**Visit note: take-out robot for mid-size presses**

The customer runs moulding presses of 100 to 350 t. Operators still fetch part and runner by hand. He needs a take-out robot that lifts both out from above, with the gate shut, and lays the part flat on a belt beside the press. We expect 150 a year.

- **Mounting:** six M16 threads on top of the fixed platen, in two rows of three. The rows are 370 mm apart across the machine, with 75 mm pitch along it. The first pair is 25 mm behind the mould-side edge.
- **Part:** 5 kg with its tool, centre up to 50 mm off the tool's face. His tools have four M6 at 70 x 40 mm and need vacuum, air and a part sensor.
- **Runner:** 0.5 kg.
- **Reach:** part 300 to 700 mm in front of the platen edge. Runner 150 to 550 mm, always at least 150 mm nearer the platen; the spacing changes with every mould. Both 550 mm below the platen top. Raised, bare tool face and gripper clear it by 200 mm. Set-down is 1.4 m sideways from the mould's centre.
- **Time:** mould open for us 3 s at most, one shot every 20 s, three shifts.
- **Room, moving parts included:** 2.1 m above the platen, 2.8 m across the machine, 1.7 m along it. Delivered mass 250 kg.
- **Supply:** three-phase 200 V, 2.3 kW; air at 0.6 MPa. The control cabinet is a separate job.
- **Safety:** nothing may drop when power fails.
- **Surroundings:** warm, dusty air. No grease on the parts.
- **Extra:** one loose spacer per robot, 280 mm long, six 14 mm holes in each end at 280 x 65 mm pitch, for another fixture of his.

Works cost should stay below 12,000 euros without the cabinet. We are machine builders: 60,000 euros for all tooling, and two fitters.

---

## Two things to fetch, at depths that keep changing

The part and runner hang at different distances from the platen, and every mould changes the spacing. One arm with both grippers would need resetting at each mould change. One arm that went down twice would add about 1.1 s, which breaks the 3 s limit. I use two arms, each with its own forward (kick) and vertical (lift) axis, on a common sideways traverse. That makes five driven axes. An air-powered quarter turn lays the part flat.

Air cylinders for the lifts would be cheaper. At about 1 m/s, two strokes of 0.9 m take 1.8 s. Kicks and gripping add 1.10 s, which leaves only 0.10 s for starting and cushioning both strokes. A servo lift at 2.67 m/s and 12 m/s² needs 0.9/2.67 + 2.67/12 = 0.56 s a stroke. Two strokes, two kicks of 150 mm at 0.30 s and 0.5 s for gripping come to 2.2 s.

The arms are single-stage. Telescopic arms would stand lower, but each needs another rail and belt. The 2.1 m height limit doesn't demand them.

## Carrying 90 kg 1.6 m out from the platen

I estimate the moving mass at 90 kg with loads. At the outer end of the 1600 mm traverse its carriage stands 1558 mm from the base's centre. With the weight of stand and beam and the drive's braking, the base sees about 3 kN m. The far bolt row is 400 mm from the base's near edge, so its three M16 carry 3000/0.4/3 = 2.5 kN each on average.

The stand is a welded S235 box with a tapered bracket to 1600 mm, so the carriage's centre stays over steel. Its sides are 185 mm deep at the column. A casting would need a pattern, and tooling money is short. The top is milled from 12 to 9.5 mm after welding, which removes the bow.

The traverse beam is a 6063 extrusion, 2420 mm long and 127 mm high, on twelve M8. Aluminium grows more than steel, so one dowel sits amid the bolts and the other in a slot 750 mm away.

The kick carriages, arms and loads, about 50 kg, reach up to 0.85 m ahead of the traverse rails, which are 98 mm apart. Tipping alone puts 50 x 9.81 x 0.85/0.098/2 = 2.1 kN on each of four size 25 blocks rated 26.5 kN. On that load their life is (26.5/2.1)³ x 50 km, about 100,000 km, against some 5,000 km a year. The kick beam's weight, the carriage's own and the braking come on top; the life with them is still to be worked out.

## One belt drive, five times

Racks need grease above the mould, so I use toothed belts. A belt loop with its motor at the beam's end would need two belts side by side for the two kicks. Instead each belt is clamped at both ends, and the motor rides on the carriage. Two idlers wrap the belt round the pulley, and one kick belt serves both carriages.

All axes share a T10 belt 25 mm wide, a 16-tooth pulley (160 mm a turn) and 50 mm idlers on 6202 bearings. The cost aim decides this: five pulleys and ten idlers are each one item. Belt pull is capped at 1020 N. The needs below leave out rotor inertia.

- **Traverse:** 90 kg x 5 m/s² = 450 N. 750 W through 5:1 gives 422 N rated, 1020 N peak, 1.6 m/s, of which 1.3 are used.
- **Kicks:** 30 kg x 8 m/s² = 240 N for the main one. 200 W through 8:1 gives 180 N rated, 540 N peak, 1.0 m/s, of which 0.7 are used.
- **Main lift:** 15.7 kg x (9.8 + 12) = 342 N. 750 W through 5:1 gives 422 N rated, 1020 N peak.
- **Sub lift:** 8.8 kg x 21.8 = 192 N. 400 W through 5:1 gives 225 N rated, 675 N peak.

The motors add up to 2300 W. Both lifts have spring-applied brakes. The main one holds 2.4 x 5/0.0255 = 470 N against 154 N of arm and load; the sub one holds 255 N against 86 N.

Urethane buffers end every servo slide. At 1.6 m/s the traverse would bring ½ x 90 x 1.6² = 115 J to a buffer of 130 J. A drive that still pushes over the buffer's 14 mm adds up to 1020 x 0.014 = 14 J, which would leave almost nothing to spare. Its amplifier therefore holds the traverse to 1.3 m/s: ½ x 90 x 1.3² + 14 = 90 J, for less than 0.2 s more a trip, outside the 3 s. The main kick would bring ½ x 30 x 1.0² + 540 x 0.01 = 20 J to a buffer of 20 J, so both kicks are held to 0.7 m/s: ½ x 30 x 0.7² + 540 x 0.01 = 13 J. A kick of 150 mm then takes 0.15/0.7 + 0.7/8 = 0.30 s, as counted above. The drives are specified with these speeds. The cabinet has to keep both limits and the second watch on the kicks' gap, named at the end, and the robot must not run without all three.

## Arms that carry their own rails

Each arm is a 6063 tube, 40 x 90 mm for the part and 30 x 80 mm for the runner. A size 15 rail and the belt move with it, so the carriage stays short. Both kick carriages run on two size 20 rails and are cut from one T-shaped extrusion, which saves a die. The kick drives bridge two horns of the carriage. The lift drives sit on plates at the web's edge.

## Turning 5 kg with air

A flat cylinder at the main arm's foot gives 630 N on a lever of 15 mm, or 9.5 N m. A load centred 50 mm off the tool face lies 80 mm from the pivot, so this holds it at up to 9.5/(5 x 0.08) - 9.8 = 14 m/s² of lift. The 12 used need 8.7 N m. Against this load the rod pushes with its full piston, 754 N on 14 mm, which gives 10.6 N m. The tool plate has the customer's four holes. The runner gripper is a bought parallel unit with steel jaws.

## Processes that fit 150 a year

An injection mould for the 357 x 405 mm carriage hood could take most of the tooling money. Hoods and kick covers are therefore vacuum-formed ABS, with 1.5 degrees of draft and routed openings. Only the three small beam caps are moulded.

Six extrusion dies make the beams, bracket, carriages and arms. These are sawn, and the rail seats are milled. Drive plates, belt anchors and most wrist pieces are milled 6061. Sheet brackets are laser-cut and bent. Idlers and their pins are turned. Rails, reducers, motors, valves and cable chains are bought.

The loose spacer is two 15 mm steel plates welded to 6 mm webs and ribs.

## Cables and air

The amplifiers go in the cabinet. Two sockets on a shelf behind the traverse beam feed a traverse chain, two nested kick chains and one chain on each arm. The sub kick chain bends at 60 mm, 7.5 times its 8 mm servo cables.

Valves and ejector ride on the traverse carriage, which keeps the tubes short. The valves are detented and stay as they are if the 24 V fails. Vacuum, chuck air and the part sensor end in a box on the main arm.

## Built on the bench, joined on the stand

Two fitters can't juggle loose pieces at height. Traverse drive, kick beam, carriages, arms and air deck are bench-built groups. The order is stand and beam, rails, traverse carriage, kick beam, kick carriages, then the arms, slid up from below. Air deck, chains, cables and covers follow. The covers unscrew for access to belts and drives.

## Check against the brief

- **Mounting and tool holes:** met. Rows 370 mm apart, 75 mm pitch, first pair 25 mm behind the edge; four M6 at 70 x 40 mm.
- **Part reach, 300 to 700 mm:** met, 215 to 785.
- **Runner reach, 150 to 550 mm:** met, 90 to 675. But a part at 300 can be drawn back by only 85 and a runner at 150 by 60, not by the 150 counted above. The customer must say whether that frees them.
- **Part to runner, 150 mm:** met, down to 109 where the buffer touches. Below 169 the carriages close up only at a crawl.
- **Depth, 550 mm:** met, 636 at the tool's centre and 620 at the jaws.
- **Raised clearance, 200 mm:** met, 234 at the tool plate.
- **Set-down, 1.4 m:** met, 1.6 m.
- **Payloads:** met by drives, brakes and wrist as worked above; the lift guides, the grip on the runner and the stiffness of the overhang are to be tested.
- **3 s mould-open time:** to be tested; 2.2 s worked out, without the crawl below 169 mm, whose speed is still to be set.
- **Three-shift life:** to be tested.
- **Room:** met. Height is 1.85 m of 2.1. With the chain loops swung out it is about 2.52 m of 2.8 across and 1.49 m of 1.7 along.
- **Mass, 250 kg:** to be weighed; 222 kg is specified with the spacer.
- **Supply:** 200 V and 0.6 MPa met. The 2.3 kW are to be tested: the motors' rated outputs alone come to that, but the cycle doesn't use all five at once.
- **Nothing drops:** brakes and valves provide for it while there is air; to be tested with the customer's tools. If the compressor stops too, cups, gripper and wrist let go. That needs a check valve and an air tank, which aren't in the model yet.
- **No grease on parts:** to be tested. The rails lie open and only the blocks have wipers; a rail that sheds grease needs bellows.
- **Warm, dusty air:** not shown. The customer must give its temperature, to check motors and valves against. Dust meets the same open rails.
- **Spacer:** met, 280 mm long, six 14 mm holes at 280 x 65 mm in each end.
- **12,000 and 60,000 euros:** not costed, which must be done before release. The common drive, shared extrusion and formed covers serve them.

I accept two weak spots. With a load centre 100 mm off the face, lift must drop to 4.8 m/s². The kick carriages can't pass each other. A third I don't accept: if their gap switch failed and they met at 0.7 m/s each, they would bring about 17 J, their drives' push included, to a 20 J buffer. That leaves little to spare and could shake the part off its cups, so the cabinet also works out the gap from both kick motors' encoders and brakes the carriages without the switch, while the gap still holds their stopping distance. At 0.7 m/s each and 8 m/s² that is 0.7²/8 = 0.061 m, and 1.4 x 0.02 = 0.028 m more for a response within 20 ms. The switch acts only 0.060 m before they touch, which is too late from full speed. The encoders' watch must therefore have them at a crawl by then, and brakes from a gap of 0.061 + 0.028 + 0.060 = 0.149 m. This is one more demand on that separate job.

design.py (build123d, millimetres) builds the pieces and their assembly, and ends with product, the parts list, where each made piece names the folder of its shop programs. Its other words: bodies: what moves as one, the first standing still; joins: how the copies of a body hold; joints: a tree, each at 0 in the pose drawn; stops: copies that meet at the end of a range; loops: pins that close a linkage; couples: gears, screws, belts and cables; cables: drawn only; order: each copy with the way it comes from, and how far; show: about six seconds of the product at work; stands: false if it is held, hung or bolted down; mounted: what a wall, door or bench holds; beside: lies by the product; slings: cloth or cord fast to two bodies; bends: pressed aside as the other moves; edge: stands at a table's edge; yearly: how many are made in a year; spec: the ratings, loads, sizes and flows of such a product; drives: what moves each axis; tools: tool points with their payload. Part 1 of 5:

FILE: design.py
"""Five-axis servo take-out robot for an injection moulding machine: traverse, two kicks, two lifts, air wrist and runner gripper."""

import math
from collections import defaultdict
from contextlib import contextmanager
from dataclasses import dataclass, replace
from functools import cache

from build123d import *


TRAVERSE_HOME = 743
MAIN_KICK = (-352, 218)  # tool face 785 to 215 from the base's front edge
SUB_KICK = (-360, 225)  # gripper 675 to 90 from the base's front edge; the cover clears the hood with the buffer pressed in
MAIN_STROKE, SUB_STROKE = 900, 950
KICK_OVERTRAVEL, LIFT_OVERTRAVEL = 3, 5  # from there to the buffers; the traverse has 10 past the mould's centre
WRIST_ANGLE, JAW_STROKE = 90, 12

# Stand; x is 0 in the middle of its column, y in the middle of its base
BASE_W, BASE_L, BASE_T, BASE_FRONT = 200, 430, 19.5, -85  # ground from plate of 20
BASE_HOLE, BASE_PITCH_X, BASE_PITCH_Y = 18, 75, 370  # six M16 to the fixed platen
STAND_H, STAND_W, STAND_TOP_T = 380, 130, 9.5  # the top is milled from plate of 12 once the stand is welded
STAND_WALL, STAND_INSET, WEB_INSET = 6, 3, 8
COLUMN_FRONT, COLUMN_BACK, STAND_BACK, STAND_TIP = -145, 165, 265, -1600
ARM_ROOT_Z, ARM_TIP_Z, NECK_Z, SHOULDER_Z = 185, 314, 175, 315
GUSSET_X, GUSSET_L, GUSSET_H = 35, 62, 110
SPACER_W, SPACER_H, SPACER_L, SPACER_T, SPACER_WEB = 320, 200, 280, 15, 6
SPACER_HOLE, SPACER_PITCH_X, SPACER_PITCH_Z, SPACER_WEB_X, SPACER_RIB_Z = 14, 280, 65, 95, 132
SPACER_AT = Pos(143, -1255, 0)

# Traverse beam
BEAM_END, BEAM_START = -2050, 370
BEAM_FRONT, BEAM_WAIST, BEAM_BACK, BEAM_TOP = -65, 65, 90, 507
BEAM_KNEE_Z, BEAM_BROW_Z = 430, 478
BEAM_WALL, BEAM_FLOOR, BEAM_ROOF = 5, 8, 12
LOW_SLOT_Z, HIGH_SLOT_Z = 414, 492
SLOT_MOUTH, SLOT_W, SLOT_LIP, SLOT_DEEP = 6, 11, 2.5, 7.5
BEAM_PORTS = [(-48, 393), (48, 393)]
BEAM_BOLT_X, BEAM_BOLT_Y = (-14, 33), range(-1500, 201, 340)
BEAM_DOWEL_Y, BEAM_SLOT_L = ((BEAM_BOLT_Y[0] + BEAM_BOLT_Y[-1]) / 2, 100), 12  # one dowel holds the beam amid its bolts; the other stands in a slot, as the beam grows more than the stand
SEAT_DEEP, SEAT_PLAY = 1, 0.1
TRAVERSE_RAIL_X, TRAVERSE_RAIL_L = (-36, 62), 2240
TRAVERSE_BELT_X, TRAVERSE_BELT = 14, (-1999, 361)
CAP_TOP, CAP_NOSE, CAP_TONGUE, CAP_WALL, CAP_ROUND, CAP_EDGE, CAP_SCREW_Y = 545, 36, 48, 3, 52, 10, 24
CAP_GAP, CAP_NOTCH_X, CAP_NOTCH_Y, CAP_NOTCH_R = 0.5, (-26, 47), 6, 4  # the tongue's gap over the beam, and the root of its notch
CAP_SHUT_OFF = 3  # degrees that the tongue's edges lean, where the mould's halves shut on each other
SHELF_END, SHELF_START, SHELF_Z, SHELF_EDGE, SHELF_LIP_Z = -1855, -965, 400, 250, 427
REGULATOR_X, REGULATOR_Y = 125, -229
SHEET, PLATE = 2, 3  # the two sheet thicknesses
EDGE_BREAK = 0.4  # on the cut edges of plates that are too large to be tumbled
SOCKET_Z, SOCKET_LIP, SOCKET_BACK, BACKSHELL_L, BACKSHELL_BORE = 436, (108, 216, 467), 14, 32, 27

# Traverse carriage; its datum is on top of its plate, in the middle between the guide blocks
CARRIAGE = Pos(0, -701, 584)
TABLE = (-62, 150, -166, 174)  # the plate's edges in x and y
TABLE_T, TABLE_MIDDLE, BLOCK_Y = 20, (TABLE[2] + TABLE[3]) / 2, 112
SADDLE_HEEL, SADDLE_NOSE, SADDLE_DROP, BELT_SLOT_W, BELT_SLOT_ROOF = 30, 14, 16, 13, 4
DOWEL_SLOT_L = 8  # a saddle's second dowel stands in a slot, which points to the first
HOOD_FRONT, HOOD_SEAM, HOOD_BACK, HOOD_SKIRT = -58, 150, 310, -39
HOOD_NEAR, HOOD_FAR, HOOD_TOP, HOOD_R_NEAR, HOOD_R_FAR = -173, 184, 366, 118, 42
HOOD_BEVELS = (-10, 250)  # where the front and the rear bevel begin
HOOD_FRONT_FACE = (-112, 175, 348, 82, 36)  # near and far edge, top, both radii
HOOD_BACK_FACE = (-126, 172, 340, 85, 38)
COVER_WALL, COVER_DRAFT, COVER_EDGE, SEAM_GAP = 2.5, 1.5, 9, 0.6
TAB_W, TAB_T, TAB_GLUED, TAB_LAP, TAB_STEP = 50, 4, 30, 20, 1.4
CLEAT_X, CLEAT_PITCH, CLEAT_W, CLEAT_H = 112, 58, 20, 18
DECK_Z, DECK_NEAR, DECK_FAR, DECK_FOOT = 50, -90, 160, 136
GAUGE_Y, GAUGE_Z, GAUGE_D = [-50 + 44.5 * k for k in range(5)], 17, 22
SWITCH_Z, SWITCH_SIZE = [-14 + 34 * k for k in range(4)], 30
BOARD_W, BOARD_H, BOARD_T, BOARD_HOLE_INSET = 120, 80, 1.6, 5

# Kick beam; its datum is on the rails' seats, midway between them
KICK = Pos(0, -620, 700)
KICK_TIP, KICK_ROOT = -1015, 125
KICK_FACE, KICK_BACK, KICK_BOTTOM, KICK_LEDGE, KICK_STEP, KICK_TOP, KICK_RIB_TOP = -1, 88, -82, 76, 32, 90, 97
KICK_RAIL_Z, KICK_RAIL_X, KICK_RAIL_L = 57, -497, 858
KICK_BELT_Y, KICK_BELT = 23, (-1038, 52)
BAND_Z, BAND_H, BAND_Y, BAND_SCREW_X = 11, 38, -7, (-925, -903)  # the raised band that carries the stops
KICK_STRIKER_D, KICK_STRIKER_L, KICK_STRIKER_Z = 20, 21, 4
KICK_PORTS = [(15, -72), (77, 78)]
KICK_CAP_MOUTH, KICK_CAP_END, KICK_CAP_LEAN, KICK_CAP_EDGE = -938, -1066, 22, 6
KICK_CAP_TOP = 122
CHAIN_LANE = 61

# Kick carriages and arms; their datums lie on the kick beam's, in the middle of each carriage's web
MAIN_X, SUB_X = -529, -368
MAIN, SUB = KICK * Pos(MAIN_X, 0, 0), KICK * Pos(SUB_X, 0, 0)
FLANGE_T, WEB_T, WEB_END, WEB_BOTTOM, WEB_TOP, HORN_TOP = 11, 12, -164.5, -120, 119, 116
FLANGE_X, KICK_BLOCK_X, KICK_DRIVE_X = {-1: (-35, 80), 1: (-52, 55)}, {-1: (-14, 66), 1: (-21, 38)}, {-1: 18, 1: 0}  # main and sub
HORN_GAP, HORN_SCREW_X, HORN_DOWEL_X, KICK_PLATE_W = 61, 36, 46, 104  # the kick drive bridges two horns of the flange
BAR_X, BAR_L, BAR_T, BAR_H = {-1: 45, 1: -27}, 55, 22, 40  # the bars that carry the kick buffers
GAP_WARNING, GAP_SWITCH_Z = 60, -25
SKIM, WEB_SKIM, WEB_LAND_W = 1, 0.5, 36  # what is milled off an extruded face that carries a guide
LIFT_RAIL_Y, LIFT_BLOCK_Z, LIFT_PULLEY_Z = -106, (-56, 52), -8
LIFT_STOP_Z, LIFT_STOP_L, LIFT_STOP_H, LIFT_STOP_SLOT = (-120, 116), 32, 25, (18, 13.5)  # the stops' outer faces; their slot passes the rail
MAIN_BELT_X, SUB_BELT_X = -12, -21
ARM_FACE, ARM_FRONT = 34, -168  # the rail's face from the web's middle; the face toward the free end
MAIN_ARM_W, MAIN_ARM_D, MAIN_ARM_Z = 40, 90, (-262, 1086)
SUB_ARM_W, SUB_ARM_D, SUB_ARM_Z = 30, 80, (-190, 1140)
ARM_WALL, ARM_RAIL_WALL, ARM_FRONT_WALL = 3, 7, 5
ARM_LAND_W, ARM_LAND_H, RAIL_SHORT = 21, 1.5, 14  # the land in which the rail's seat is milled; the rail ends short of the pads
MAIN_BELT, SUB_BELT = (-194, 1076), (-190, 1130)
ARM_CAP_T, LUG_H, LUG_W, LUG_OUT, PAD_L = 10, 30, 34, 26, 35
RAISED_SWITCH_Z, LIFT_DOG_Z, LIFT_DOG_REACH, LIFT_DOG_W = -60, (-70, 5), 18, 19  # the switch sees the dog over the top 60 of the stroke
MAST_X, MAST_BOTTOM, MAST_FOOT, RIB_W, RIB_H = 38, 130, (-124, -84), 40, 88
MAIN_COVER_X, SUB_COVER_X = (-36, -148.5), (-2, 68.5)  # open edge, flat wall
MAIN_COVER = [(150, 356), (-104, 356, 60), (-226, 58, 30), (-205, -75, 22), (150, -75)]
SUB_COVER = [(96, 206, 14), (96, 365, 14), (-147, 365, 60), (-268, 62, 30), (-245, -68, 22), (9, -68, 14), (9, 206, 8)]
DUCT_W, DUCT_D, DUCT_Z = 35, 20, (-112, 488)
BOX_W, BOX_D, BOX_H = 44, 40, 68

# Wrist and gripper
CYLINDER_L, CYLINDER_STROKE, CYLINDER_SPARE, CYLINDER_HOLES = 100, 30, 2.5, (12, 37)  # the stop screws leave it spare stroke at each end
WRIST_X, WRIST_Z, TOOL_FACE, TOOL_T, TOOL_H = 41, -436, 30, 8, 60
TOOL_HOLES = (70, 40)  # four M6 for the tool
HEAD_T, HUB_HALF, CHEEK_T, CHEEK_R, LINK_L, LINK_T, FORK_GAP, CLEVIS_W, CLEVIS_H = 15, 19, 10, 13, 32, 8, 8.4, 20, 20
BUSH_D, BUSH_L, BUSH_FLANGE, BUSH_PLAY, WRIST_PIN, LINK_PIN, ROD_D = 12, 9, 18, 0.1, 10, 6, 16
WRIST_STOP_AT, ROD_THREAD, ROD_ENGAGED = 24, 15, 10
GRIPPER_X, GRIPPER_W, ADAPTER_H, ADAPTER_TAB, GRIPPER_H, JAW_L, JAW_LEAD = -32, 26, 55, (40, 20), 50, 93, (3.5, 7)

# Belts: T10 with high-flex cords, for which belt makers allow 15 teeth and idlers of 50 where the belt is bent both ways. Each is tensioned to 600 N.
BELT_W, BELT_PITCH, BELT_BODY, TOOTH_H, TOOTH_ROOT, TOOTH_TIP, TOOTH_PLAY = 25, 10, 2, 2.5, 5.3, 3.5, 0.35
PULLEY_TEETH, PULLEY_OD, PULLEY_FLANGE, PULLEY_GAP, SHAFT_D, KEY_L = 16, 49.1, 55, 3, 16, 20
PULLEY_R, BELT_Z, BELT_HALF = PULLEY_TEETH * BELT_PITCH / (2 * math.pi), -(2 * PULLEY_GAP + BELT_W / 2), BELT_BODY / 2
PULL_LIMIT = 1020  # N; the ten teeth in mesh bear 1275 at rest, and the amplifiers taper the limit with speed, to 820 at 1000 rpm of the pulley
DRIVE_PLATE_T, IDLER_D, IDLER_W, IDLER_SHOULDER, IDLER_COLLAR, IDLER_RIM, RIM_T, IDLER_BITE = 12, 50, 28, 31, 4.5, 1.5, 1.1, 0.2
BEARING_BORE, BEARING_OD, BEARING_W = 15, 35, 11  # 6202
BEARING_TIGHT, PIN_PLAY, COLLAR_D, PIN_END, PIN_THREAD, SPACER_D, SPACER_BORE = 0.02, 0.01, 21, 2.6, 12, 20, 15.2  # the idlers' seats are N7, as the outer rings turn under the load
CLIP_GROOVE, CLIP_SLOT = 14.3, 1.1  # DIN 471 for a shaft of 15
ANCHOR_TEETH, ANCHOR_HALF, CLAMP_ROW, CLAMP_PITCH = 10, 19, 15, 30  # a standard T10 clamp plate holds the belt's whole rated pull by 8 teeth
ANCHOR_L = ANCHOR_TEETH * BELT_PITCH
CLAMP_T, THICK_CLAMP, TOOTHED_CLAMP, ANCHOR_TONGUE, ARM_JACK_Y, ARM_JACK_PITCH = 4, 20, 6.5, 13, 7.5, 14
TRAVERSE_ANCHOR_D, TRAVERSE_BOLT_Y, TRAVERSE_TAKE_UP, TRAVERSE_JACK, TRAVERSE_JACK_GAP = 38, 26, 6, (10, 15), 22  # take-up either way; the belt stretches by 2.6
KICK_ANCHOR_D, KICK_BOLT_Y, KICK_TAKE_UP, KICK_JACK_GAP = 23, -8, 4, 13
TENSION_BLOCK_L, TENSION_BLOCK_H, TENSION_FOOT = 24, 26, (44, 10)

BUFFER, BIG_BUFFER = (20, 25, 6, 10), (40, 35, 8, 12)  # diameter, height, stud and its length

# Metric threads: pitch, clearance hole, socket head's diameter, key; button head's diameter and height
PITCH = {3: 0.5, 4: 0.7, 5: 0.8, 6: 1, 8: 1.25}
CLEARANCE = {3: 3.4, 4: 4.5, 5: 5.5, 6: 6.6, 8: 9}
HEAD = {3: 5.5, 4: 7, 5: 8.5, 6: 10, 8: 13}
COUNTERBORE = {3: 6.5, 4: 8, 5: 10, 6: 11, 8: 15}
KEY = {3: 2.5, 4: 3, 5: 4, 6: 5, 8: 6}
BUTTON = {3: (5.7, 1.65), 4: (7.6, 2.2), 5: (9.5, 2.75), 6: (10.5, 3.3), 8: (14, 4.4)}
HEXAGON = {5: (8, 3.5), 8: (13, 5.3)}  # ISO 4017: the head's flats and height
WASHER = {5: (5.3, 10, 1), 8: (8.4, 16, 1.6)}  # ISO 7089
CLINCH = {4: (5.4, 7.9), 5: (6.4, 8.7)}  # a self-clinching nut's hole and body
LEAD_IN, DOWEL_OVER, DOWEL_UNDER, DOWEL_PLAY = 0.5, 0.012, 0.02, 0.05  # m6 dowels, pressed into holes from an undersize reamer; the other piece slips on


@dataclass(frozen=True)
class Guide:
    """A size of profile rail with its ball block."""

    size: int
    rail_w: float
    rail_h: float
    screw: int
    screw_l: int
    hole: float
    sink_d: float
    sink: float
    height: float
    gap: float
    width: float
    length: float
    steel_l: float
    along: float
    across: float
    deep: float
    pitch: float = 60


GUIDE_25 = Guide(25, 23, 22, 6, 25, 7, 11, 9, 40, 5.5, 48, 84, 58, 35, 35, 8)
GUIDE_20 = Guide(20, 20, 17.5, 5, 20, 6, 9.5, 8.5, 30, 4.6, 44, 53, 28.5, 0, 32, 6)  # short blocks, four to each carriage
GUIDE_15 = Guide(15, 15, 15, 4, 16, 4.5, 7.5, 5.3, 28, 4.3, 34, 61.4, 39.4, 26, 26, 5)


@dataclass(frozen=True)
class Frame:
    """The standard face of a servo motor and its reducer."""

    flange: int
    pilot: int
    circle: int
    screw: int
    shaft: int
    shaft_l: int


FRAME_60, FRAME_80 = Frame(60, 50, 70, 5, 14, 30), Frame(80, 70, 90, 6, 19, 35)


@dataclass(frozen=True)
class Drive:
    """Servo motor, planetary reducer, pulley and two idlers. Its datum is on the belt's side of its plate: z toward the motor, y toward the belt.
    The belt lies offset from the pulley, the idlers span to each side; their wrap takes up whole pitches of belt, within 1 mm."""

    name: str
    frame: Frame
    watts: int
    brake: bool
    ratio: int
    offset: int
    span: float
    motor_l: int
    reducer_l: int
    motor_grams: int
    reducer_grams: int
    turn: int = 0

    @property
    def idlers(self):
        return [(x, self.offset - (IDLER_D + BELT_BODY) / 2 + IDLER_BITE) for x in (-self.span, self.span)]

    @property
    def newtons(self):
        """Rated belt pull at 3000 rpm, through a reducer that passes 90 per cent."""
        return round(self.watts / (100 * math.pi) * self.ratio * 0.9 / PULLEY_R * 1000)

    @property
    def peak(self):
        """Three times that, or the amplifier's limit."""
        return min(3 * self.newtons, PULL_LIMIT)

    def speed(self, rpm):
        return round(rpm / 60 / self.ratio * PULLEY_TEETH * BELT_PITCH)


TRAVERSE_DRIVE = Drive("Traverse", FRAME_80, 750, False, 5, 79, 33, 125, 70, 2500, 2100)
KICK_DRIVE = Drive("Kick", FRAME_60, 200, False, 8, 69, 33.5, 80, 48, 850, 750)
MAIN_DRIVE = Drive("Main lift", FRAME_80, 750, True, 5, 79, 33, 145, 70, 3100, 2100, 90)  # its brake of 2.4 N m holds 470 N, against 155 of arm and payload
SUB_DRIVE = Drive("Sub lift", FRAME_60, 400, True, 5, 56, 46.5, 165, 62, 1700, 900, -90)  # its brake of 1.3 N m holds 250 N, against 90

X, Y, Z = Vector(1, 0, 0), Vector(0, 1, 0), Vector(0, 0, 1)
STANDING = (Align.CENTER, Align.CENTER, Align.MIN)
HANGING = (Align.CENTER, Align.CENTER, Align.MAX)
CUT = Mode.SUBTRACT


def facing(at, z, x=None):
    """A place at a point, with its z along a direction."""
    return Plane(origin=at, x_dir=x or (Y if abs(z.X) > 0.9 else X), z_dir=z).location


# Where the drives stand, each from its link's datum
TRAVERSE_PULLEY = (TRAVERSE_BELT_X + TRAVERSE_DRIVE.offset, -4)
TRAVERSE_DRIVE_AT = facing((*TRAVERSE_PULLEY, -TABLE_T), Z, Y)
KICK_DRIVE_AT = {side: Pos(x, KICK_BELT_Y - KICK_DRIVE.offset, HORN_TOP) for side, x in KICK_DRIVE_X.items()}
MAIN_DRIVE_AT = facing((MAIN_BELT_X - MAIN_DRIVE.offset, WEB_END, LIFT_PULLEY_Z), -Y, -Z)
SUB_DRIVE_AT = facing((SUB_BELT_X + SUB_DRIVE.offset, WEB_END, LIFT_PULLEY_Z), -Y, Z)
TRAVERSE_BELT_Z = CARRIAGE.position.Z - TABLE_T + BELT_Z
KICK_BELT_Z = HORN_TOP + BELT_Z
LIFT_BELT_Y = WEB_END - BELT_Z

# How far the slides go, from buffer to buffer; the kick carriages are each other's inner stop
TRAVERSE_RANGE = tuple(end - way * (ANCHOR_L + BIG_BUFFER[1]) - edge - CARRIAGE.position.Y for end, edge, way in zip(TRAVERSE_BELT, TABLE[2:], (-1, 1)))
KICK_SPACING = BAR_X[-1] + BAR_L + BUFFER[1] - BAR_X[1]
KICK_SLACK = SUB_X - MAIN_X - KICK_SPACING
MAIN_RANGE = (MAIN_KICK[0] - KICK_OVERTRAVEL, SUB_KICK[1] + KICK_OVERTRAVEL + KICK_SLACK)
SUB_RANGE = tuple(end - KICK_SLACK for end in MAIN_RANGE)

LIFT_SEAT = WEB_T / 2 - WEB_SKIM + GUIDE_15.height
SEAT_Z = BEAM_TOP - SEAT_DEEP
PAD_H = CARRIAGE.position.Z - TABLE_T - SEAT_Z - GUIDE_25.height
FLANGE_BACK = -GUIDE_20.height
FLANGE_FRONT = FLANGE_BACK - FLANGE_T
KICK_IN_CARRIAGE = KICK.position - CARRIAGE.position
MAIN_MID = (ARM_FACE + MAIN_ARM_W / 2, ARM_FRONT + MAIN_ARM_D / 2)
SUB_MID = (-ARM_FACE - SUB_ARM_W / 2, ARM_FRONT + SUB_ARM_D / 2)


# ---------------------------------------------------------------- features

def block(x0, x1, y0, y1, z0, z1, mode=Mode.ADD):
    """A box between two values on each axis."""
    with Locations(((x0 + x1) / 2, (y0 + y1) / 2, (z0 + z1) / 2)):
        Box(abs(x1 - x0), abs(y1 - y0), abs(z1 - z0), mode=mode)


def barrel(d, z0, z1, mode=Mode.ADD):
    """A cylinder about z, between two heights."""
    with Locations((0, 0, (z0 + z1) / 2)):
        Cylinder(d / 2, abs(z1 - z0), mode=mode)


def outline(corners):
    """A sketch through corners (u, v), or (u, v, radius) where they are rounded."""
    if sum(a[0] * b[1] - a[1] * b[0] for a, b in zip(corners, [*corners[1:], corners[0]])) < 0:
        corners = corners[::-1]
    with BuildSketch() as sketch:
        Polygon(*[c[:2] for c in corners], align=None)
        for c in corners:
            if len(c) > 2 and c[2]:
                fillet(sketch.vertices().sort_by_distance((c[0], c[1], 0))[0], c[2])
    return sketch.sketch


def rectangle(u0, u1, v0, v1, radius=0):
    return [(u0, v0, radius), (u1, v0, radius), (u1, v1, radius), (u0, v1, radius)]


def across(axis, at):
    """The sketch plane across an axis: (y, z) across x, (x, z) across y, (x, y) across z."""
    return {"x": Plane.YZ.offset(at), "y": Plane.XZ.offset(-at), "z": Plane.XY.offset(at)}[axis]


def prism(axis, start, end, shape, mode=Mode.ADD):
    """Extrudes a sketch, or an outline's corners, along an axis."""
    sketch = outline(shape) if isinstance(shape, list) else shape
    extrude(across(axis, min(start, end)) * sketch, amount=abs(end - start), dir={"x": X, "y": Y, "z": Z}[axis], mode=mode)


def turned(profile, mode=Mode.ADD):
    """Revolves corners (radius, z) about z."""
    revolve(Plane.XZ * outline(profile), Axis.Z, mode=mode)


def beside(points, distance):
    """The line through the points, moved to its left with mitred corners."""
    points = [Vector(p[0], p[1]) for p in points]
    lefts = [Z.cross((b - a).normalized()) for a, b in zip(points, points[1:])]
    pairs = zip([lefts[0], *lefts], [*lefts, lefts[-1]])
    return [tuple(p + (a + b) * (distance / (1 + a.dot(b))))[:2] for p, (a, b) in zip(points, pairs)]


def bent(points, t):
    """The section of a sheet that lies left of the points, with bends of one thickness' radius."""
    turns = [(b[0] - a[0]) * (c[1] - b[1]) - (b[1] - a[1]) * (c[0] - b[0]) for a, b, c in zip(points, points[1:], points[2:])]
    right = [0, *(2 * t if turn > 0 else t for turn in turns), 0]
    left = [0, *(t if turn > 0 else 2 * t for turn in turns), 0]
    return [(*p, r) for p, r in zip(points, right)] + [(*p, r) for p, r in zip(beside(points, t), left)][::-1]


def break_edges(plate, t, size, welded=()):
    """Chamfers the cut edges of a plate of thickness t, but for those at the heights where it is welded; with a size of 0 it stays as cut."""
    cut, broad = [], []
    for face in plate.faces():
        (cut if face.area < t * face.outer_wire().length / 2 else broad).extend(face.edges())
    if size:
        chamfer([edge for edge in cut if edge in broad and round(edge.center().Z, 2) not in welded], size)


def on_face(way, level, points):
    """Places on the face that looks that way; the points are as for a sketch across that axis."""
    axis = "xyz"[[abs(v) for v in way].index(1)]
    return [facing(across(axis, level).from_local_coords(p), way) for p in points]


def grid(us, vs):
    return [(u, v) for u in us for v in vs]


def pair(middle, pitch):
    return (middle - pitch / 2, middle + pitch / 2)


@dataclass(frozen=True)
class Screws:
    """Screws of one size. Each place is under a head, z outward; grip is the length that they clamp."""

    m: int
    length: int
    grip: float
    places: list
    button: bool = False
    jack: bool = False

    @property
    def names(self):
        """The piece's name, and what it is sold as."""
        kind = ("Button screw", "ISO7380") if self.button else ("Jack screw", "ISO4017") if self.jack else ("Screw", "ISO4762")
        return [f"{word} M{self.m}x{self.length}" for word in kind]

    def at(self, *datums):
        return replace(self, places=[d * p for d in datums for p in self.places])

    def seen_from(self, datum):
        return self.at(datum.inverse())


def holes(places, d, depth):
    with Locations(*places):
        Cylinder(d / 2, depth, align=HANGING, mode=CUT)


def clearance_holes(screws, sink=0):
    """Through what the screws clamp; counterbored, if the heads are sunk."""
    with Locations(*screws.places):
        barrel(CLEARANCE[screws.m], -screws.grip, 0, CUT)
        if sink:
            barrel(COUNTERBORE[screws.m], 0, sink, CUT)


@cache
def blind_thread(m, depth):
    """What tap and drill take out."""
    core, drilled = (m - PITCH[m]) / 2, depth + math.ceil(2 * PITCH[m])
    with BuildPart() as hole:
        turned([(0, 0), (m / 2, 0), (m / 2, -depth), (core, -depth), (core, -drilled), (0, -drilled - core * math.tan(math.radians(31)))])
    return hole.part


def tapped_holes(screws, through=0):
    """In what the screws go into: through a wall, or blind."""
    with Locations(*[p * Pos(0, 0, -screws.grip) for p in screws.places]):
        if through:
            barrel(screws.m, -through, 0, CUT)
        else:
            add(blind_thread(screws.m, math.ceil(screws.length - screws.grip + 1.5 * PITCH[screws.m])), mode=CUT)


def behind(screws, t):
    """On the far face of the sheet that the screws go into, looking away from it."""
    return [p * Pos(0, 0, -screws.grip - t) * Rot(180, 0, 0) for p in screws.places]


def clinch_holes(t, *sets):
    for screws in sets:
        holes(behind(screws, t), CLINCH[screws.m][0], t)


def seat(places, d, depth):
    """A reamed or bored hole with a lead-in."""
    with Locations(*places):
        barrel(d, -depth, 0, CUT)
        Cone(d / 2, d / 2 + LEAD_IN, LEAD_IN, align=HANGING, mode=CUT)


DOWELS = {"Bracket dowel": (6, 30), "Plate dowel": (6, 20), "Anchor dowel": (6, 12), "Beam dowel": (8, 20), "Wrist pin": (WRIST_PIN, 60), "Crank pin": (LINK_PIN, 36), "Clevis pin": (LINK_PIN, CLEVIS_W)}


@dataclass(frozen=True)
class Dowels:
    """Dowels of one size. Each place is on the joint's face, z out of the piece that they are pressed deep into."""

    name: str
    deep: float
    places: list

    def at(self, *datums):
        return Dowels(self.name, self.deep, [d * p for d in datums for p in self.places])


@cache
def blind_seat(d, depth):
    """What reamer and drill take out."""
    r, core = d / 2, round(d - 0.2, 1) / 2
    with BuildPart() as hole:
        turned([(0, 0), (r + LEAD_IN, 0), (r, -LEAD_IN), (r, -depth), (core, -depth), (core, -depth - 1), (0, -depth - 1 - core * math.tan(math.radians(20)))])
    return hole.part


def dowel_holes(dowels, through=0, slip=False):
    """In the piece that they are pressed into, or in the one that slips on: through a wall, or blind."""
    d, length = DOWELS[dowels.name]
    places, d, depth = ([p * Rot(180, 0, 0) for p in dowels.places], d + DOWEL_PLAY, length - dowels.deep) if slip else (dowels.places, d - DOWEL_UNDER, dowels.deep)
    if through:
        seat(places, d, through)
    else:
        with Locations(*places):
            add(blind_seat(d, depth + 0.5), mode=CUT)


def threads(screws, depth):
    """The tapped holes of a bought unit, as the product lists them."""
    ends = lambda place, z: list((place * Pos(0, 0, z)).position)
    return [{"male": False, "d": screws.m, "pitch": PITCH[screws.m], "from": ends(p, -screws.grip), "to": ends(p, -screws.grip - depth)} for p in screws.places]


# ---------------------------------------------------------------- screws and other standard parts

@cache
def hexagon(flats):
    with BuildSketch() as sketch:
        RegularPolygon(flats / 2, 6, major_radius=False)
    return sketch.sketch


@cache
def make_screw(m, length):
    """ISO 4762."""
    tip, edge = min(0.12 * m, 0.6), 0.08 * m
    with BuildPart() as screw:
        turned([(0, -length), (m / 2 - tip, -length), (m / 2, tip - length), (m / 2, 0), (HEAD[m] / 2, 0), (HEAD[m] / 2, m - edge), (HEAD[m] / 2 - edge, m), (0, m)])
        prism("z", 0.45 * m, m, hexagon(KEY[m]), CUT)
    return screw.part


@cache
def make_button_screw(m, length):
    """ISO 7380."""
    (d, h), tip = BUTTON[m], min(0.12 * m, 0.6)
    with BuildPart() as screw:
        with BuildSketch(Plane.XZ):
            with BuildLine():
                Polyline((0.2 * d, h), (0, h), (0, -length), (m / 2 - tip, -length), (m / 2, tip - length), (m / 2, 0), (d / 2, 0), (d / 2, 0.15 * h))
                RadiusArc((d / 2, 0.15 * h), (0.2 * d, h), -0.6 * d)
            make_face()
        revolve(axis=Axis.Z)
        prism("z", 0.4 * h, h, hexagon(0.6 * m), CUT)
    return screw.part


@cache
def make_jack_screw(m, length):
    """ISO 4017, threaded up to its head."""
    (flats, h), tip = HEXAGON[m], min(0.12 * m, 0.6)
    with BuildPart() as screw:
        turned([(0, -length), (m / 2 - tip, -length), (m / 2, tip - length), (m / 2, 0), (0, 0)])
        prism("z", 0, h, hexagon(flats))
    return screw.part


@cache
def make_washer(bore, outside, t):
    with BuildPart() as washer:
        barrel(outside, 0, t)
        barrel(bore, 0, t, CUT)
    return washer.part


@cache
def make_clinch_nut(m):
    with BuildPart() as nut:
        barrel(CLINCH[m][1], 0, 2)
        barrel(CLINCH[m][0], -0.9, 0)
        barrel(m, -0.9, 2, CUT)
    return nut.part


@cache
def make_nut(m, flats, height):
    with BuildPart() as nut:
        prism("z", 0, height, hexagon(flats))
        barrel(m, 0, height, CUT)
    return nut.part


@cache
def make_sleeve(hole, bore, length):
    """A rubber sleeve round leads; z = 0 is under its flange."""
    r, flange = hole / 2 + 0.02, hole / 2 + 1.25
    with BuildPart() as sleeve:
        turned([(bore / 2, 1.5), (flange, 1.5, 0.8), (flange, 0), (r, 0), (r, 0.5 - length), (r - 0.27, -length), (bore / 2, -length)])
    return sleeve.part


@cache
def make_earth_lug():
    """A ring terminal for M5; its lead leaves along +x."""
    with BuildPart() as lug:
        barrel(10, 0, 1)
        block(0, 12, -2.5, 2.5, 0, 1)
        with Locations(facing((9, 0, 3), X)):
            barrel(5.6, 0, 9)
            barrel(4.2, 1, 9, CUT)
        barrel(5.3, 0, 1, CUT)
    return lug.part


@cache
def make_slot_nut():
    """M5, for a slot of 6; z = 0 bears on the slot's lips."""
    with BuildPart() as nut:
        block(-8, 8, -5.2, 5.2, -4, 0)
        barrel(5, -4, 0, CUT)
    return nut.part


@cache
def make_dowel(d, length):
    """ISO 8734, m6."""
    with BuildPart() as dowel:
        barrel(d + DOWEL_OVER, 0, length)
        chamfer(dowel.edges().filter_by(GeomType.CIRCLE), 0.1 * d)
    return dowel.part


@cache
def make_circlip():
    """DIN 471, 15 x 1."""
    r = CLIP_GROOVE / 2
    with BuildPart() as ring:
        with BuildSketch():
            with Locations((0, 0.5)):
                Circle(r + 1.7)
            with Locations((0, -r - 0.6)):
                Rectangle(9, 6)
            Circle(r + 3.6, mode=Mode.INTERSECT)
            Circle(r, mode=CUT)
            with Locations((0, -r - 1)):
                Rectangle(2.4, 6, mode=CUT)
            with Locations((-2.8, -r - 1.3), (2.8, -r - 1.3)):
                Circle(0.85, mode=CUT)
        extrude(amount=1)
    return ring.part


@cache
def make_bearing_ring(outer):
    """One ring of a sealed 6202."""
    with BuildPart() as ring:
        barrel(BEARING_OD if outer else 21.4, 0, BEARING_W)
        barrel(21.6 if outer else BEARING_BORE, 0, BEARING_W, CUT)
        if outer:
            barrel(28, 0, 0.3, CUT)
            barrel(28, BEARING_W - 0.3, BEARING_W, CUT)
    return ring.part


@cache
def make_post(m, length):
    """A male-female hexagon standoff; its stud points to -z."""
    with BuildPart() as post:
        prism("z", 0, length, hexagon(KEY[m] + 4 if m > 3 else 5.5))
        barrel(m, -6, 0)
        barrel(m, length - 8, length, CUT)
    return post.part


@cache
def make_buffer(d, h, m, length):
    """Urethane, bonded to a steel disc with a stud."""
    with BuildPart() as buffer:
        turned([(0, -length), (m / 2, -length), (m / 2, 0), (d / 2, 0), (d / 2, h, d / 10), (0, h)])
    return buffer.part


def buffer_stud(size):
    return Screws(*size[2:], 0, [Pos()])


def rail_holes(guide, length):
    count = int((length - 20) // guide.pitch) + 1
    return [(k - (count - 1) / 2) * guide.pitch for k in range(count)]


def rail_screws(guide, length):
    grip = guide.rail_h - guide.sink
    return Screws(guide.screw, guide.screw_l, grip, [Pos(x, 0, grip) for x in rail_holes(guide, length)])


def block_screws(guide, length, grip):
    return Screws(guide.screw, length, grip, [Pos(x, y, guide.height + grip) for x, y in grid(sorted({*pair(0, guide.along)}), pair(0, guide.across))])


def rail_section(guide, play=0):
    w, waist, h = guide.rail_w / 2 + play, 0.365 * guide.rail_w + play, guide.rail_h
    half = [(w, -play), (w, 0.45 * h), (waist, 0.58 * h), (waist, 0.68 * h), (w, 0.8 * h), (w, 0.95 * h + play), (w - 0.05 * h, h + play)]
    return half + [(-y, z) for y, z in half[::-1]]


@cache
def make_rail(guide, length):
    with BuildPart() as rail:
        prism("x", -length / 2, length / 2, rail_section(guide))
        with Locations(*[(x, 0, guide.rail_h) for x in rail_holes(guide, length)]):
            CounterBoreHole(guide.hole / 2, guide.sink_d / 2, guide.sink, guide.rail_h)
    return rail.part


@cache
def make_guide_block(guide):
    with BuildPart() as carriage:
        block(*pair(0, guide.steel_l), *pair(0, guide.width), guide.gap, guide.height)
        chamfer(carriage.edges().filter_by(Axis.X).group_by(Axis.Z)[-1], 0.6)
        block(*pair(0, guide.length), *pair(0, guide.width - 1.5), guide.gap, guide.height - 1.5)  # end caps with wipers
        prism("x", -guide.length, guide.length, rail_section(guide, 0.05), CUT)
        holes(block_screws(guide, 0, 0).places, guide.screw, guide.deep)
    return carriage.part


# ---------------------------------------------------------------- drives

def corner_holes(frame):
    return grid(*[pair(0, frame.circle / math.sqrt(2))] * 2)


def reducer_screws(drive):
    return Screws(drive.frame.screw, 20, DRIVE_PLATE_T, on_face(-Z, 0, corner_holes(drive.frame)), button=True)


def motor_screws(drive):
    return Screws(drive.frame.screw, 16, 8, on_face(Z, DRIVE_PLATE_T + drive.reducer_l + 8, corner_holes(drive.frame)))


def idler_screws(drive):
    return Screws(8, 12, 2.5, on_face(Z, DRIVE_PLATE_T + 2, drive.idlers), button=True)


PULLEY_SCREW = Screws(6, 12, 2.5, on_face(-Z, -PULLEY_GAP - BELT_W - 2, [(0, 0)]), button=True)


def drive_holes(drive, at):
    """In the plate that carries a drive: the reducer's pilot and screws, and the idler pins."""
    seat([at * Pos(0, 0, DRIVE_PLATE_T)], drive.frame.pilot, DRIVE_PLATE_T)
    clearance_holes(reducer_screws(drive).at(at))
    seat([at * p for p in on_face(-Z, 0, drive.idlers)], BEARING_BORE, DRIVE_PLATE_T)


def key_outline():
    with BuildSketch() as sketch:
        with Locations((0, -PULLEY_GAP - BELT_W / 2)):
            SlotOverall(KEY_L, 5, rotation=90)
    return sketch.sketch


@cache
def make_key():
    """DIN 6885 A, 5 x 5."""
    with BuildPart() as key:
        prism("x", SHAFT_D / 2 - 3, SHAFT_D / 2 + 2, key_outline())
    return key.part


@cache
def make_reducer_housing(drive):
    frame, face, back = drive.frame, DRIVE_PLATE_T, DRIVE_PLATE_T + drive.reducer_l
    square = rectangle(*pair(0, frame.flange), *pair(0, frame.flange), 5)
    with BuildPart() as housing:
        prism("z", face, face + 14, square)
        barrel(frame.flange - 2, face, back)  # ring gear
        prism("z", back - 20, back, square)
        barrel(frame.pilot - 0.04, face - 5, face)
        chamfer(housing.edges().filter_by(GeomType.CIRCLE).sort_by(Axis.Z)[0], LEAD_IN)
        barrel(22.1, face - 5, back, CUT)
        barrel(frame.pilot - 10, face + 4, back - 6, CUT)
        barrel(32.1, face + 4, back, CUT)
        seat([Pos(0, 0, back)], frame.pilot, 3.2)
        tapped_holes(reducer_screws(drive), through=10)
        tapped_holes(motor_screws(drive), through=10)
    return housing.part


@cache
def make_reducer_output(drive):
    """The planet carrier with its shaft."""
    end = -PULLEY_GAP - BELT_W + 0.5
    with BuildPart() as output:
        barrel(SHAFT_D - 0.02, end, 0)
        chamfer(output.edges().filter_by(GeomType.CIRCLE).sort_by(Axis.Z)[0], LEAD_IN)
        barrel(22, -PULLEY_GAP, DRIVE_PLATE_T + 5)
        barrel(drive.frame.pilot - 12, DRIVE_PLATE_T + 4.1, DRIVE_PLATE_T + drive.reducer_l - drive.frame.shaft_l - 4.1)
        prism("x", SHAFT_D / 2 - 3, SHAFT_D, key_outline(), CUT)
        tapped_holes(PULLEY_SCREW, through=12)
    return output.part


def motor_shaft_section(frame, play=0):
    """The shaft with its fitted key."""
    with BuildSketch() as section:
        Circle(frame.shaft / 2 - 0.01 + play)
        with Locations((frame.shaft / 2, 0)):
            Rectangle(4 + 2 * play, 5 + 2 * play)
    return section.sketch


@cache
def make_reducer_input(drive):
    """The sun wheel's hub."""
    back = DRIVE_PLATE_T + drive.reducer_l
    with BuildPart() as hub:
        barrel(32, back - drive.frame.shaft_l - 4, back - 4)
        barrel(drive.frame.pilot - 12, back - 12, back - 6.1)
        prism("z", back - drive.frame.shaft_l - 0.1, back, motor_shaft_section(drive.frame, 0.01), CUT)
    return hub.part


def motor_plugs(drive):
    """The middles of the power and the encoder plug, on the motor's +y side."""
    face = DRIVE_PLATE_T + drive.reducer_l
    return [(-9, drive.frame.flange / 2 + 6, face + 0.36 * drive.motor_l), (9, drive.frame.flange / 2 + 6, face + drive.motor_l - 16)]


@cache
def make_motor(drive):
    """Flange, stator, brake and encoder cap."""
    frame, face = drive.frame, DRIVE_PLATE_T + drive.reducer_l
    half, end = frame.flange / 2, face + drive.motor_l
    with BuildPart() as motor:
        prism("z", face + 8, end - 28, rectangle(-half, half, -half, half, 3))
        with Locations(*[(x, y, 0) for x, y in corner_holes(frame)]):
            block(-7, 7, -7, 7, face + 8, end, CUT)  # the screws' heads and the key pass here
        prism("z", face, face + 8, rectangle(-half, half, -half, half, 5))
        prism("z", end - 28, end, [(x * s, y * t) for s, t, order in ((1, 1, 1), (-1, 1, -1), (-1, -1, 1), (1, -1, -1)) for x, y in ((26, 12), (12, 26))[::order]])
        chamfer(motor.edges().group_by(Axis.Z)[-1], 3)
        barrel(frame.pilot - 0.04, face - 3, face)
        for x, y, z in motor_plugs(drive):
            block(x - 8, x + 8, 20, y + 6, z - 10, z + 10)
        barrel(frame.shaft + 6.1, face - 3, end - 12, CUT)
        barrel(frame.flange / 2 + 4.6, face + 10, end - 34, CUT)
        clearance_holes(motor_screws(drive))
    return motor.part


@cache
def make_rotor(drive):
    frame, face = drive.frame, DRIVE_PLATE_T + drive.reducer_l
    with BuildPart() as rotor:
        prism("z", face - frame.shaft_l, face - 3, motor_shaft_section(frame))
        barrel(frame.shaft + 6, face - 3, face + drive.motor_l - 12.1)
        barrel(frame.flange / 2 + 4, face + 10.1, face + drive.motor_l - 34.1)  # magnets
    return rotor.part


def tooth_places():
    return [Rot(0, 0, 360 * k / PULLEY_TEETH) for k in range(PULLEY_TEETH)]


@cache
def pulley_section():
    r = PULLEY_OD / 2
    with BuildSketch() as section:
        Circle(r)
        with Locations(*tooth_places()):
            Polygon((r + 1, 3.6), (r - 3, 1.8), (r - 3, -1.8), (r + 1, -3.6), align=None, mode=CUT)
    return section.sketch


@cache
def make_pulley():
    top, bottom = -PULLEY_GAP, -3 * PULLEY_GAP - BELT_W
    with BuildPart() as pulley:
        prism("z", bottom, top, pulley_section())
        barrel(PULLEY_FLANGE, top - PULLEY_GAP + 0.4, top)
        barrel(PULLEY_FLANGE, bottom, bottom + PULLEY_GAP - 0.4)
        seat([Pos(0, 0, top)], SHAFT_D, top - bottom)
        barrel(24, bottom, bottom + 2 * PULLEY_GAP, CUT)  # for the end washer
        block(0, SHAFT_D / 2 + 2.3, -2.5, 2.5, bottom, top, CUT)
    return pulley.part


def tooth(x):
    """The corners of a belt's tooth, from +x to -x."""
    tip = BELT_HALF + TOOTH_H
    return [(x + TOOTH_ROOT / 2, BELT_HALF), (x + TOOTH_TIP / 2, tip), (x - TOOTH_TIP / 2, tip), (x - TOOTH_ROOT / 2, BELT_HALF)]


@cache
def make_belt(start, end):
    """The straight run, along x from 0, its teeth toward +y."""
    length = end - start
    teeth = [corner for x in range(length - BELT_PITCH // 2, 0, -BELT_PITCH) for corner in tooth(x)]
    with BuildPart() as belt:
        prism("z", *pair(0, BELT_W), [(0, -BELT_HALF), (length, -BELT_HALF), (length, BELT_HALF), *teeth, (0, BELT_HALF)])
    return belt.part


@cache
def make_belt_loop(drive):
    """The stretch of the same belt that is wrapped round idlers and pulley. It travels with the drive, and so is drawn apart from the run."""
    bend = (IDLER_D + BELT_BODY) / 2
    idler = Vector(drive.idlers[1])
    leave = math.degrees(math.atan2(idler.Y, idler.X) - math.acos((PULLEY_R + bend) / idler.length))
    way = lambda angle: X.rotate(Axis.Z, angle)
    other = lambda v: Vector(-v.X, v.Y)
    with BuildSketch() as band:
        with BuildLine():
            tips = []
            for r, r_idler in ((PULLEY_R + BELT_BODY / 2, IDLER_D / 2), (PULLEY_OD / 2, IDLER_D / 2 + PULLEY_R + BELT_BODY / 2 - PULLEY_OD / 2)):
                a, b, middle, tip = way(leave) * r, idler - way(leave) * r_idler, idler + way(150 + leave / 2) * r_idler, idler + way(120) * r_idler
                ThreePointArc(a, (0, -r), other(a))
                for flip in (lambda v: v, other):
                    Line(flip(a), flip(b))
                    ThreePointArc(flip(b), flip(middle), flip(tip))
                tips.append(tip)
            Line(*tips)
            Line(*map(other, tips))
        make_face()
        with Locations(*[Rot(0, 0, -90 + 360 * k / PULLEY_TEETH) for k in range(-4, 5)]):
            root = PULLEY_OD / 2
            Polygon((root + 0.5, TOOTH_ROOT / 2), (root - TOOTH_H, TOOTH_TIP / 2), (root - TOOTH_H, -TOOTH_TIP / 2), (root + 0.5, -TOOTH_ROOT / 2), align=None)
    with BuildSketch() as play:  # the belt bears on the pulley's crown; the teeth that enter and leave have play
        add(pulley_section())
        offset(amount=TOOTH_PLAY, kind=Kind.INTERSECTION)
        with Locations((0, -PULLEY_R)):
            Rectangle(16, 10, mode=CUT)
    with BuildPart() as loop:
        prism("z", *pair(0, BELT_W), band.sketch)
        prism("z", -BELT_W, BELT_W, play.sketch, CUT)
    return loop.part


@cache
def make_idler():
    """A smooth roller on the belt's back, with rims that guide it; each bearing is pressed in against the shoulder between them."""
    w, r, bore = IDLER_W, IDLER_D / 2, (BEARING_OD - BEARING_TIGHT) / 2
    with BuildPart() as idler:
        turned([(bore + LEAD_IN, 0), (r + IDLER_RIM, 0), (r + IDLER_RIM, RIM_T), (r, RIM_T), (r, w - RIM_T), (r + IDLER_RIM, w - RIM_T), (r + IDLER_RIM, w), (bore + LEAD_IN, w), (bore, w - LEAD_IN),
                (bore, w - BEARING_W), (IDLER_SHOULDER / 2, w - BEARING_W), (IDLER_SHOULDER / 2, BEARING_W), (bore, BEARING_W), (bore, LEAD_IN)])
    return idler.part


@cache
def make_idler_spacer():
    with BuildPart() as spacer:
        barrel(SPACER_D, 0, IDLER_W - 2 * BEARING_W)
        barrel(SPACER_BORE, 0, IDLER_W, CUT)
    return spacer.part


@cache
def make_idler_pin():
    """z = 0 is the collar's face on the plate; a screw draws the spigot into its seat and the collar on the plate, which takes the bending."""
    r, spigot, groove = (BEARING_BORE - PIN_PLAY) / 2, DRIVE_PLATE_T - 0.5, -IDLER_COLLAR - IDLER_W
    end = groove - PIN_END
    with BuildPart() as pin:
        turned([(0, spigot), (r - LEAD_IN, spigot), (r, spigot - LEAD_IN), (r, 0), (COLLAR_D / 2, 0), (COLLAR_D / 2, -IDLER_COLLAR), (r, -IDLER_COLLAR), (r, groove), (CLIP_GROOVE / 2, groove),
                (CLIP_GROOVE / 2, groove - CLIP_SLOT), (r, groove - CLIP_SLOT), (r, end + LEAD_IN), (r - LEAD_IN, end), (0, end)])
        add(Pos(0, 0, spigot) * blind_thread(8, PIN_THREAD), mode=CUT)
    return pin.part


# ---------------------------------------------------------------- belt anchors: x along the belt, y the way its teeth point

CLAMP_HOLES = grid((-CLAMP_PITCH, 0, CLAMP_PITCH), pair(0, 2 * CLAMP_ROW))  # two rows beside the belt
CLAMP_SCREWS = Screws(4, 12, BELT_BODY + CLAMP_T, on_face(-Y, -BELT_HALF - CLAMP_T, CLAMP_HOLES), button=True)
KICK_CLAMP_SCREWS = Screws(4, 30, KICK_ANCHOR_D + BELT_HALF, on_face(-Y, -KICK_ANCHOR_D, CLAMP_HOLES))
GROOVES = [(k - (ANCHOR_TEETH - 1) / 2) * BELT_PITCH for k in range(ANCHOR_TEETH)]

# On the beams, a dowel holds the belt's fixed end. The other end is drawn up by a jack screw, which a nut locks on the tension block, and is then screwed down on washers.
TRAVERSE_ANCHOR_H, KICK_ANCHOR_H = TRAVERSE_BELT_Z - BEAM_TOP, KICK_BELT_Z - KICK_LEDGE
TRAVERSE_ANCHOR_SCREWS = Screws(8, 30, 19, on_face(Z, 19 - TRAVERSE_ANCHOR_H, grid(pair(0, 40), [TRAVERSE_BOLT_Y])))
TRAVERSE_TENSIONER_SCREWS = Screws(8, 30, 19, on_face(Z, 19 - TRAVERSE_ANCHOR_H, grid(pair(-7, 42), [TRAVERSE_BOLT_Y])))
TRAVERSE_ANCHOR_DOWEL = Dowels("Beam dowel", 11, [Pos(0, TRAVERSE_BOLT_Y, -TRAVERSE_ANCHOR_H)])
TRAVERSE_BUFFERS = {way: facing((way * ANCHOR_L / 2, TRAVERSE_BOLT_Y, 0), X * way) for way in (-1, 1)}
TENSION_BLOCK_X = -ANCHOR_L / 2 - TRAVERSE_JACK_GAP
TENSION_BLOCK_SCREWS = Screws(8, 30, 19, on_face(Z, 19 - TRAVERSE_ANCHOR_H, grid([TENSION_BLOCK_X - TENSION_BLOCK_L / 2], pair(TRAVERSE_JACK[0], 32))))
TRAVERSE_JACK_SCREW = Screws(8, 60, TRAVERSE_JACK_GAP + TENSION_BLOCK_L, on_face(-X, TENSION_BLOCK_X - TENSION_BLOCK_L, [(TRAVERSE_JACK[0], TRAVERSE_JACK[1] - TRAVERSE_ANCHOR_H)]), jack=True)
KICK_ANCHOR_SCREWS = Screws(5, 25, 17, on_face(Z, 17 - KICK_ANCHOR_H, grid(pair(0, CLAMP_PITCH), [KICK_BOLT_Y])))
KICK_ANCHOR_DOWEL = Dowels("Plate dowel", 9, [Pos(42, KICK_BOLT_Y, -KICK_ANCHOR_H)])
KICK_BLOCK_FACE = ANCHOR_L / 2 + KICK_JACK_GAP
KICK_TENSION_SCREWS = Screws(5, 20, TENSION_FOOT[1], on_face(Z, TENSION_FOOT[1] - KICK_ANCHOR_H, grid(pair(KICK_BLOCK_FACE + 29, 16), [KICK_BOLT_Y])))
KICK_JACK_SCREW = Screws(5, 40, 2 * KICK_JACK_GAP, on_face(X, KICK_BLOCK_FACE + KICK_JACK_GAP, [(KICK_BOLT_Y, 0)]), jack=True)


def anchor_teeth():
    for x in GROOVES:
        prism("z", *pair(0, ANCHOR_L), tooth(x), CUT)


def washer_places(screws):
    return [p * Pos(0, 0, -WASHER[screws.m][2]) for p in screws.places]


def slots(screws, take_up):
    """Slots along x, counterbored for the screws' washers."""
    for place in washer_places(screws):
        with BuildSketch() as shank:
            SlotCenterToCenter(2 * take_up, CLEARANCE[screws.m])
        with BuildSketch() as head:
            SlotCenterToCenter(2 * take_up, WASHER[screws.m][1] + 1)
        extrude(place * shank.sketch, amount=-screws.grip, mode=CUT)
        extrude(place * head.sketch, amount=BELT_W * 2, mode=CUT)


def jack_thread(jack, take_up):
    tapped_holes(replace(jack, length=jack.length + take_up))


def make_traverse_anchor(tensioner=False):
    """Stands on the beam, and carries the buffer on the end toward the carriage."""
    with BuildPart() as anchor:
        block(*pair(0, ANCHOR_L), BELT_HALF, TRAVERSE_ANCHOR_D, -TRAVERSE_ANCHOR_H, ANCHOR_HALF + 1)
        anchor_teeth()
        tapped_holes(CLAMP_SCREWS)
        tapped_holes(buffer_stud(BIG_BUFFER).at(TRAVERSE_BUFFERS[1 if tensioner else -1]))
        if tensioner:
            slots(TRAVERSE_TENSIONER_SCREWS, TRAVERSE_TAKE_UP)
            jack_thread(TRAVERSE_JACK_SCREW, TRAVERSE_TAKE_UP)
        else:
            clearance_holes(TRAVERSE_ANCHOR_SCREWS, sink=2 * BELT_W)
            dowel_holes(TRAVERSE_ANCHOR_DOWEL, slip=True)
    return anchor.part


@cache
def make_traverse_clamp():
    with BuildPart() as clamp:
        block(*pair(0, ANCHOR_L), -BELT_HALF - THICK_CLAMP, -BELT_HALF, -TRAVERSE_ANCHOR_H, ANCHOR_HALF + 1)
        clearance_holes(CLAMP_SCREWS, sink=THICK_CLAMP)
    return clamp.part

def make_tension_block():
    with BuildPart() as lug:
        block(TENSION_BLOCK_X - TENSION_BLOCK_L, TENSION_BLOCK_X, *pair(TRAVERSE_JACK[0], 52), -TRAVERSE_ANCHOR_H, TENSION_BLOCK_H - TRAVERSE_ANCHOR_H)
        clearance_holes(TRAVERSE_JACK_SCREW)
        clearance_holes(TENSION_BLOCK_SCREWS, sink=TENSION_BLOCK_H)
    return lug.part


def make_kick_anchor(tensioner=False):
    """Stands on the beam's ledge, behind the belt's back; its clamp has the teeth."""
    with BuildPart() as anchor:
        block(*pair(0, ANCHOR_L), -KICK_ANCHOR_D, -BELT_HALF, -KICK_ANCHOR_H, ANCHOR_HALF)
        clearance_holes(KICK_CLAMP_SCREWS)
        if tensioner:
            slots(KICK_ANCHOR_SCREWS, KICK_TAKE_UP)
            jack_thread(KICK_JACK_SCREW, KICK_TAKE_UP)
        else:
            clearance_holes(KICK_ANCHOR_SCREWS, sink=2 * BELT_W)
            dowel_holes(KICK_ANCHOR_DOWEL, slip=True)
    return anchor.part


@cache
def make_kick_clamp():
    with BuildPart() as clamp:
        block(*pair(0, ANCHOR_L), BELT_HALF, BELT_HALF + TOOTHED_CLAMP, -ANCHOR_HALF, ANCHOR_HALF)
        anchor_teeth()
        tapped_holes(KICK_CLAMP_SCREWS, through=TOOTHED_CLAMP)
    return clamp.part


def make_kick_tension_block():
    face, (length, foot), floor = KICK_BLOCK_FACE, TENSION_FOOT, -KICK_ANCHOR_H
    with BuildPart() as lug:
        prism("y", *pair(KICK_BOLT_Y, 18), [(face, floor), (face + length, floor), (face + length, floor + foot), (face + KICK_JACK_GAP, floor + foot, 3), (face + KICK_JACK_GAP, 8), (face, 8)])
        clearance_holes(KICK_JACK_SCREW)
        clearance_holes(KICK_TENSION_SCREWS)
    return lug.part


@cache
def make_lift_clamp():
    with BuildPart() as clamp:
        block(*pair(0, ANCHOR_L), -BELT_HALF - CLAMP_T, -BELT_HALF, -ANCHOR_HALF, ANCHOR_HALF)
        clearance_holes(CLAMP_SCREWS)
    return clamp.part


def arm_anchor_screws(depth):
    return Screws(5, 12, 6, on_face(-Y, depth - 6, grid(pair(-ANCHOR_L / 4, 30), [0])), button=True)


def arm_anchor_dowel(depth):
    return Dowels("Anchor dowel", 7, on_face(-Y, depth, [(-ANCHOR_L / 4, 0)]))


ARM_JACKS = Screws(5, 40, 2 * ARM_CAP_T, on_face(X, ANCHOR_L / 2 + 2 * ARM_CAP_T, grid([ARM_JACK_Y], pair(0, ARM_JACK_PITCH))), jack=True)


@cache
def make_arm_anchor(depth, tensioner=False):
    """Lies on an arm's face, depth behind the belt; its tongue points to the carriage. The lower one is dowelled; the upper one hangs from the arm's cap on two jack screws."""
    with BuildPart() as anchor:
        block(*pair(0, ANCHOR_L), BELT_HALF, ANCHOR_TONGUE, -ANCHOR_HALF, ANCHOR_HALF)
        block(0, ANCHOR_L / 2 * (1 if tensioner else -1), BELT_HALF, depth, -ANCHOR_HALF, ANCHOR_HALF)
        anchor_teeth()
        tapped_holes(CLAMP_SCREWS)
        if tensioner:
            jack_thread(ARM_JACKS, ARM_CAP_T / 2)
        else:
            clearance_holes(arm_anchor_screws(depth), sink=depth)
            dowel_holes(arm_anchor_dowel(depth), slip=True)
    return anchor.part


@cache
def make_striker(d, length, m):
    """A steel sleeve that meets the buffers."""
    with BuildPart() as striker:
        barrel(d, 0, length)
        chamfer(striker.edges().filter_by(GeomType.CIRCLE).sort_by(Axis.Z)[-1], LEAD_IN)
        clearance_holes(Screws(m, 0, length - m, [Pos(0, 0, length - m)]), sink=m)
    return striker.part


def sensor_screws():
    return Screws(3, 12, 5.5, on_face(Z, 5.5, [(24, 0), (34, 0)]), button=True)


@cache
def make_proximity_switch():
    """Lies on z = 0 and senses through its top, at the end x = 0; its dog passes by, 2 or 3 above it."""
    with BuildPart() as switch:
        prism("z", 0, 8, rectangle(0, 40, -6, 6, 1.5))
        clearance_holes(sensor_screws(), sink=3)
    return switch.part


# ---------------------------------------------------------------- energy chains

def rounded_path(corners):
    """Edges through corners (point, radius): straights, with an arc in each corner."""
    points, edges = [Vector(p) for p, _ in corners], []
    at = points[0]
    for (before, corner, after), (_, radius) in zip(zip(points, points[1:], points[2:]), corners[1:]):
        into, out = (corner - before).normalized(), (after - corner).normalized()
        tangent = radius * math.tan(math.radians(into.get_angle(out)) / 2)
        start, end = corner - into * tangent, corner + out * tangent
        if (start - at).length > 0.01:
            edges.append(Edge.make_line(at, start))
        edges.append(Edge.make_tangent_arc(start, into, end))
        at = end
    return edges + [Edge.make_line(at, points[-1])]


@dataclass(frozen=True)
class Chain:
    """An energy chain: the axis across it, its middle on that axis, its section and pitch, the pitch of its end screws, and its path (u, v, radius) from the fixed end."""

    axis: str
    lane: float
    width: float
    height: float
    pitch: float
    holes: float
    path: list

    def end_screws(self, end, side):
        """Two screws through the end link's floor: end 0 is the fixed one; the floor lies left (1) or right (-1) of the path."""
        a, b = (Vector(p[0], p[1]) for p in (self.path[:2] if end == 0 else self.path[:-3:-1]))
        along = (b - a).normalized()
        floor = Z.cross(along) * (side if end == 0 else -side)
        spots = [(12, aside) for aside in pair(0, self.holes)] if self.holes else [(7, 0), (17, 0)]
        places = []
        for distance, aside in spots:
            plane = across(self.axis, self.lane + aside)
            head = a + along * distance + floor * (self.height / 2 - CHAIN_WALL)
            places.append(facing(plane.from_local_coords(head), plane.from_local_coords(-floor) - plane.origin))
        return Screws(4, 8, CHAIN_WALL, places, button=True)


CHAIN_WALL = 1.5  # plates and bars of one thickness
TRAVERSE_CHAIN = Chain("x", 196, 72, 36, 46, 60, [(-1078, SHELF_Z + 18, 0), (-1667, SHELF_Z + 18, 95), (-1667, 594, 95), (-945, 815, 150), (-830, 815, 0)])
MAIN_KICK_CHAIN = Chain("y", CHAIN_LANE, 50, 35, 33, 38, [(-30, KICK_RIB_TOP + 17.5, 0), (-986, KICK_RIB_TOP + 17.5, 97), (-986, 310, 97), (-645, 310, 0)])
SUB_KICK_CHAIN = Chain("y", CHAIN_LANE, 50, 35, 33, 38, [(25, 150.5, 0), (-668, 150.5, 60), (-668, 271.5, 60), (-390, 271.5, 0)])  # 7.5 diameters of its servo cables
MAIN_LIFT_CHAIN = Chain("y", -200, 42, 24, 28, 18, [(-19, 85, 0), (-19, 135, 200), (-66, 640, 53), (51, 640, 53), (51, 545, 0)])
SUB_LIFT_CHAIN = Chain("y", -64, 24, 20, 24, 0, [(51, 185, 0), (51, 760, 49), (-49, 760, 49), (-49, 630, 0)])
TRAVERSE_CHAIN_SCREWS = [TRAVERSE_CHAIN.end_screws(0, 1), TRAVERSE_CHAIN.end_screws(1, -1)]
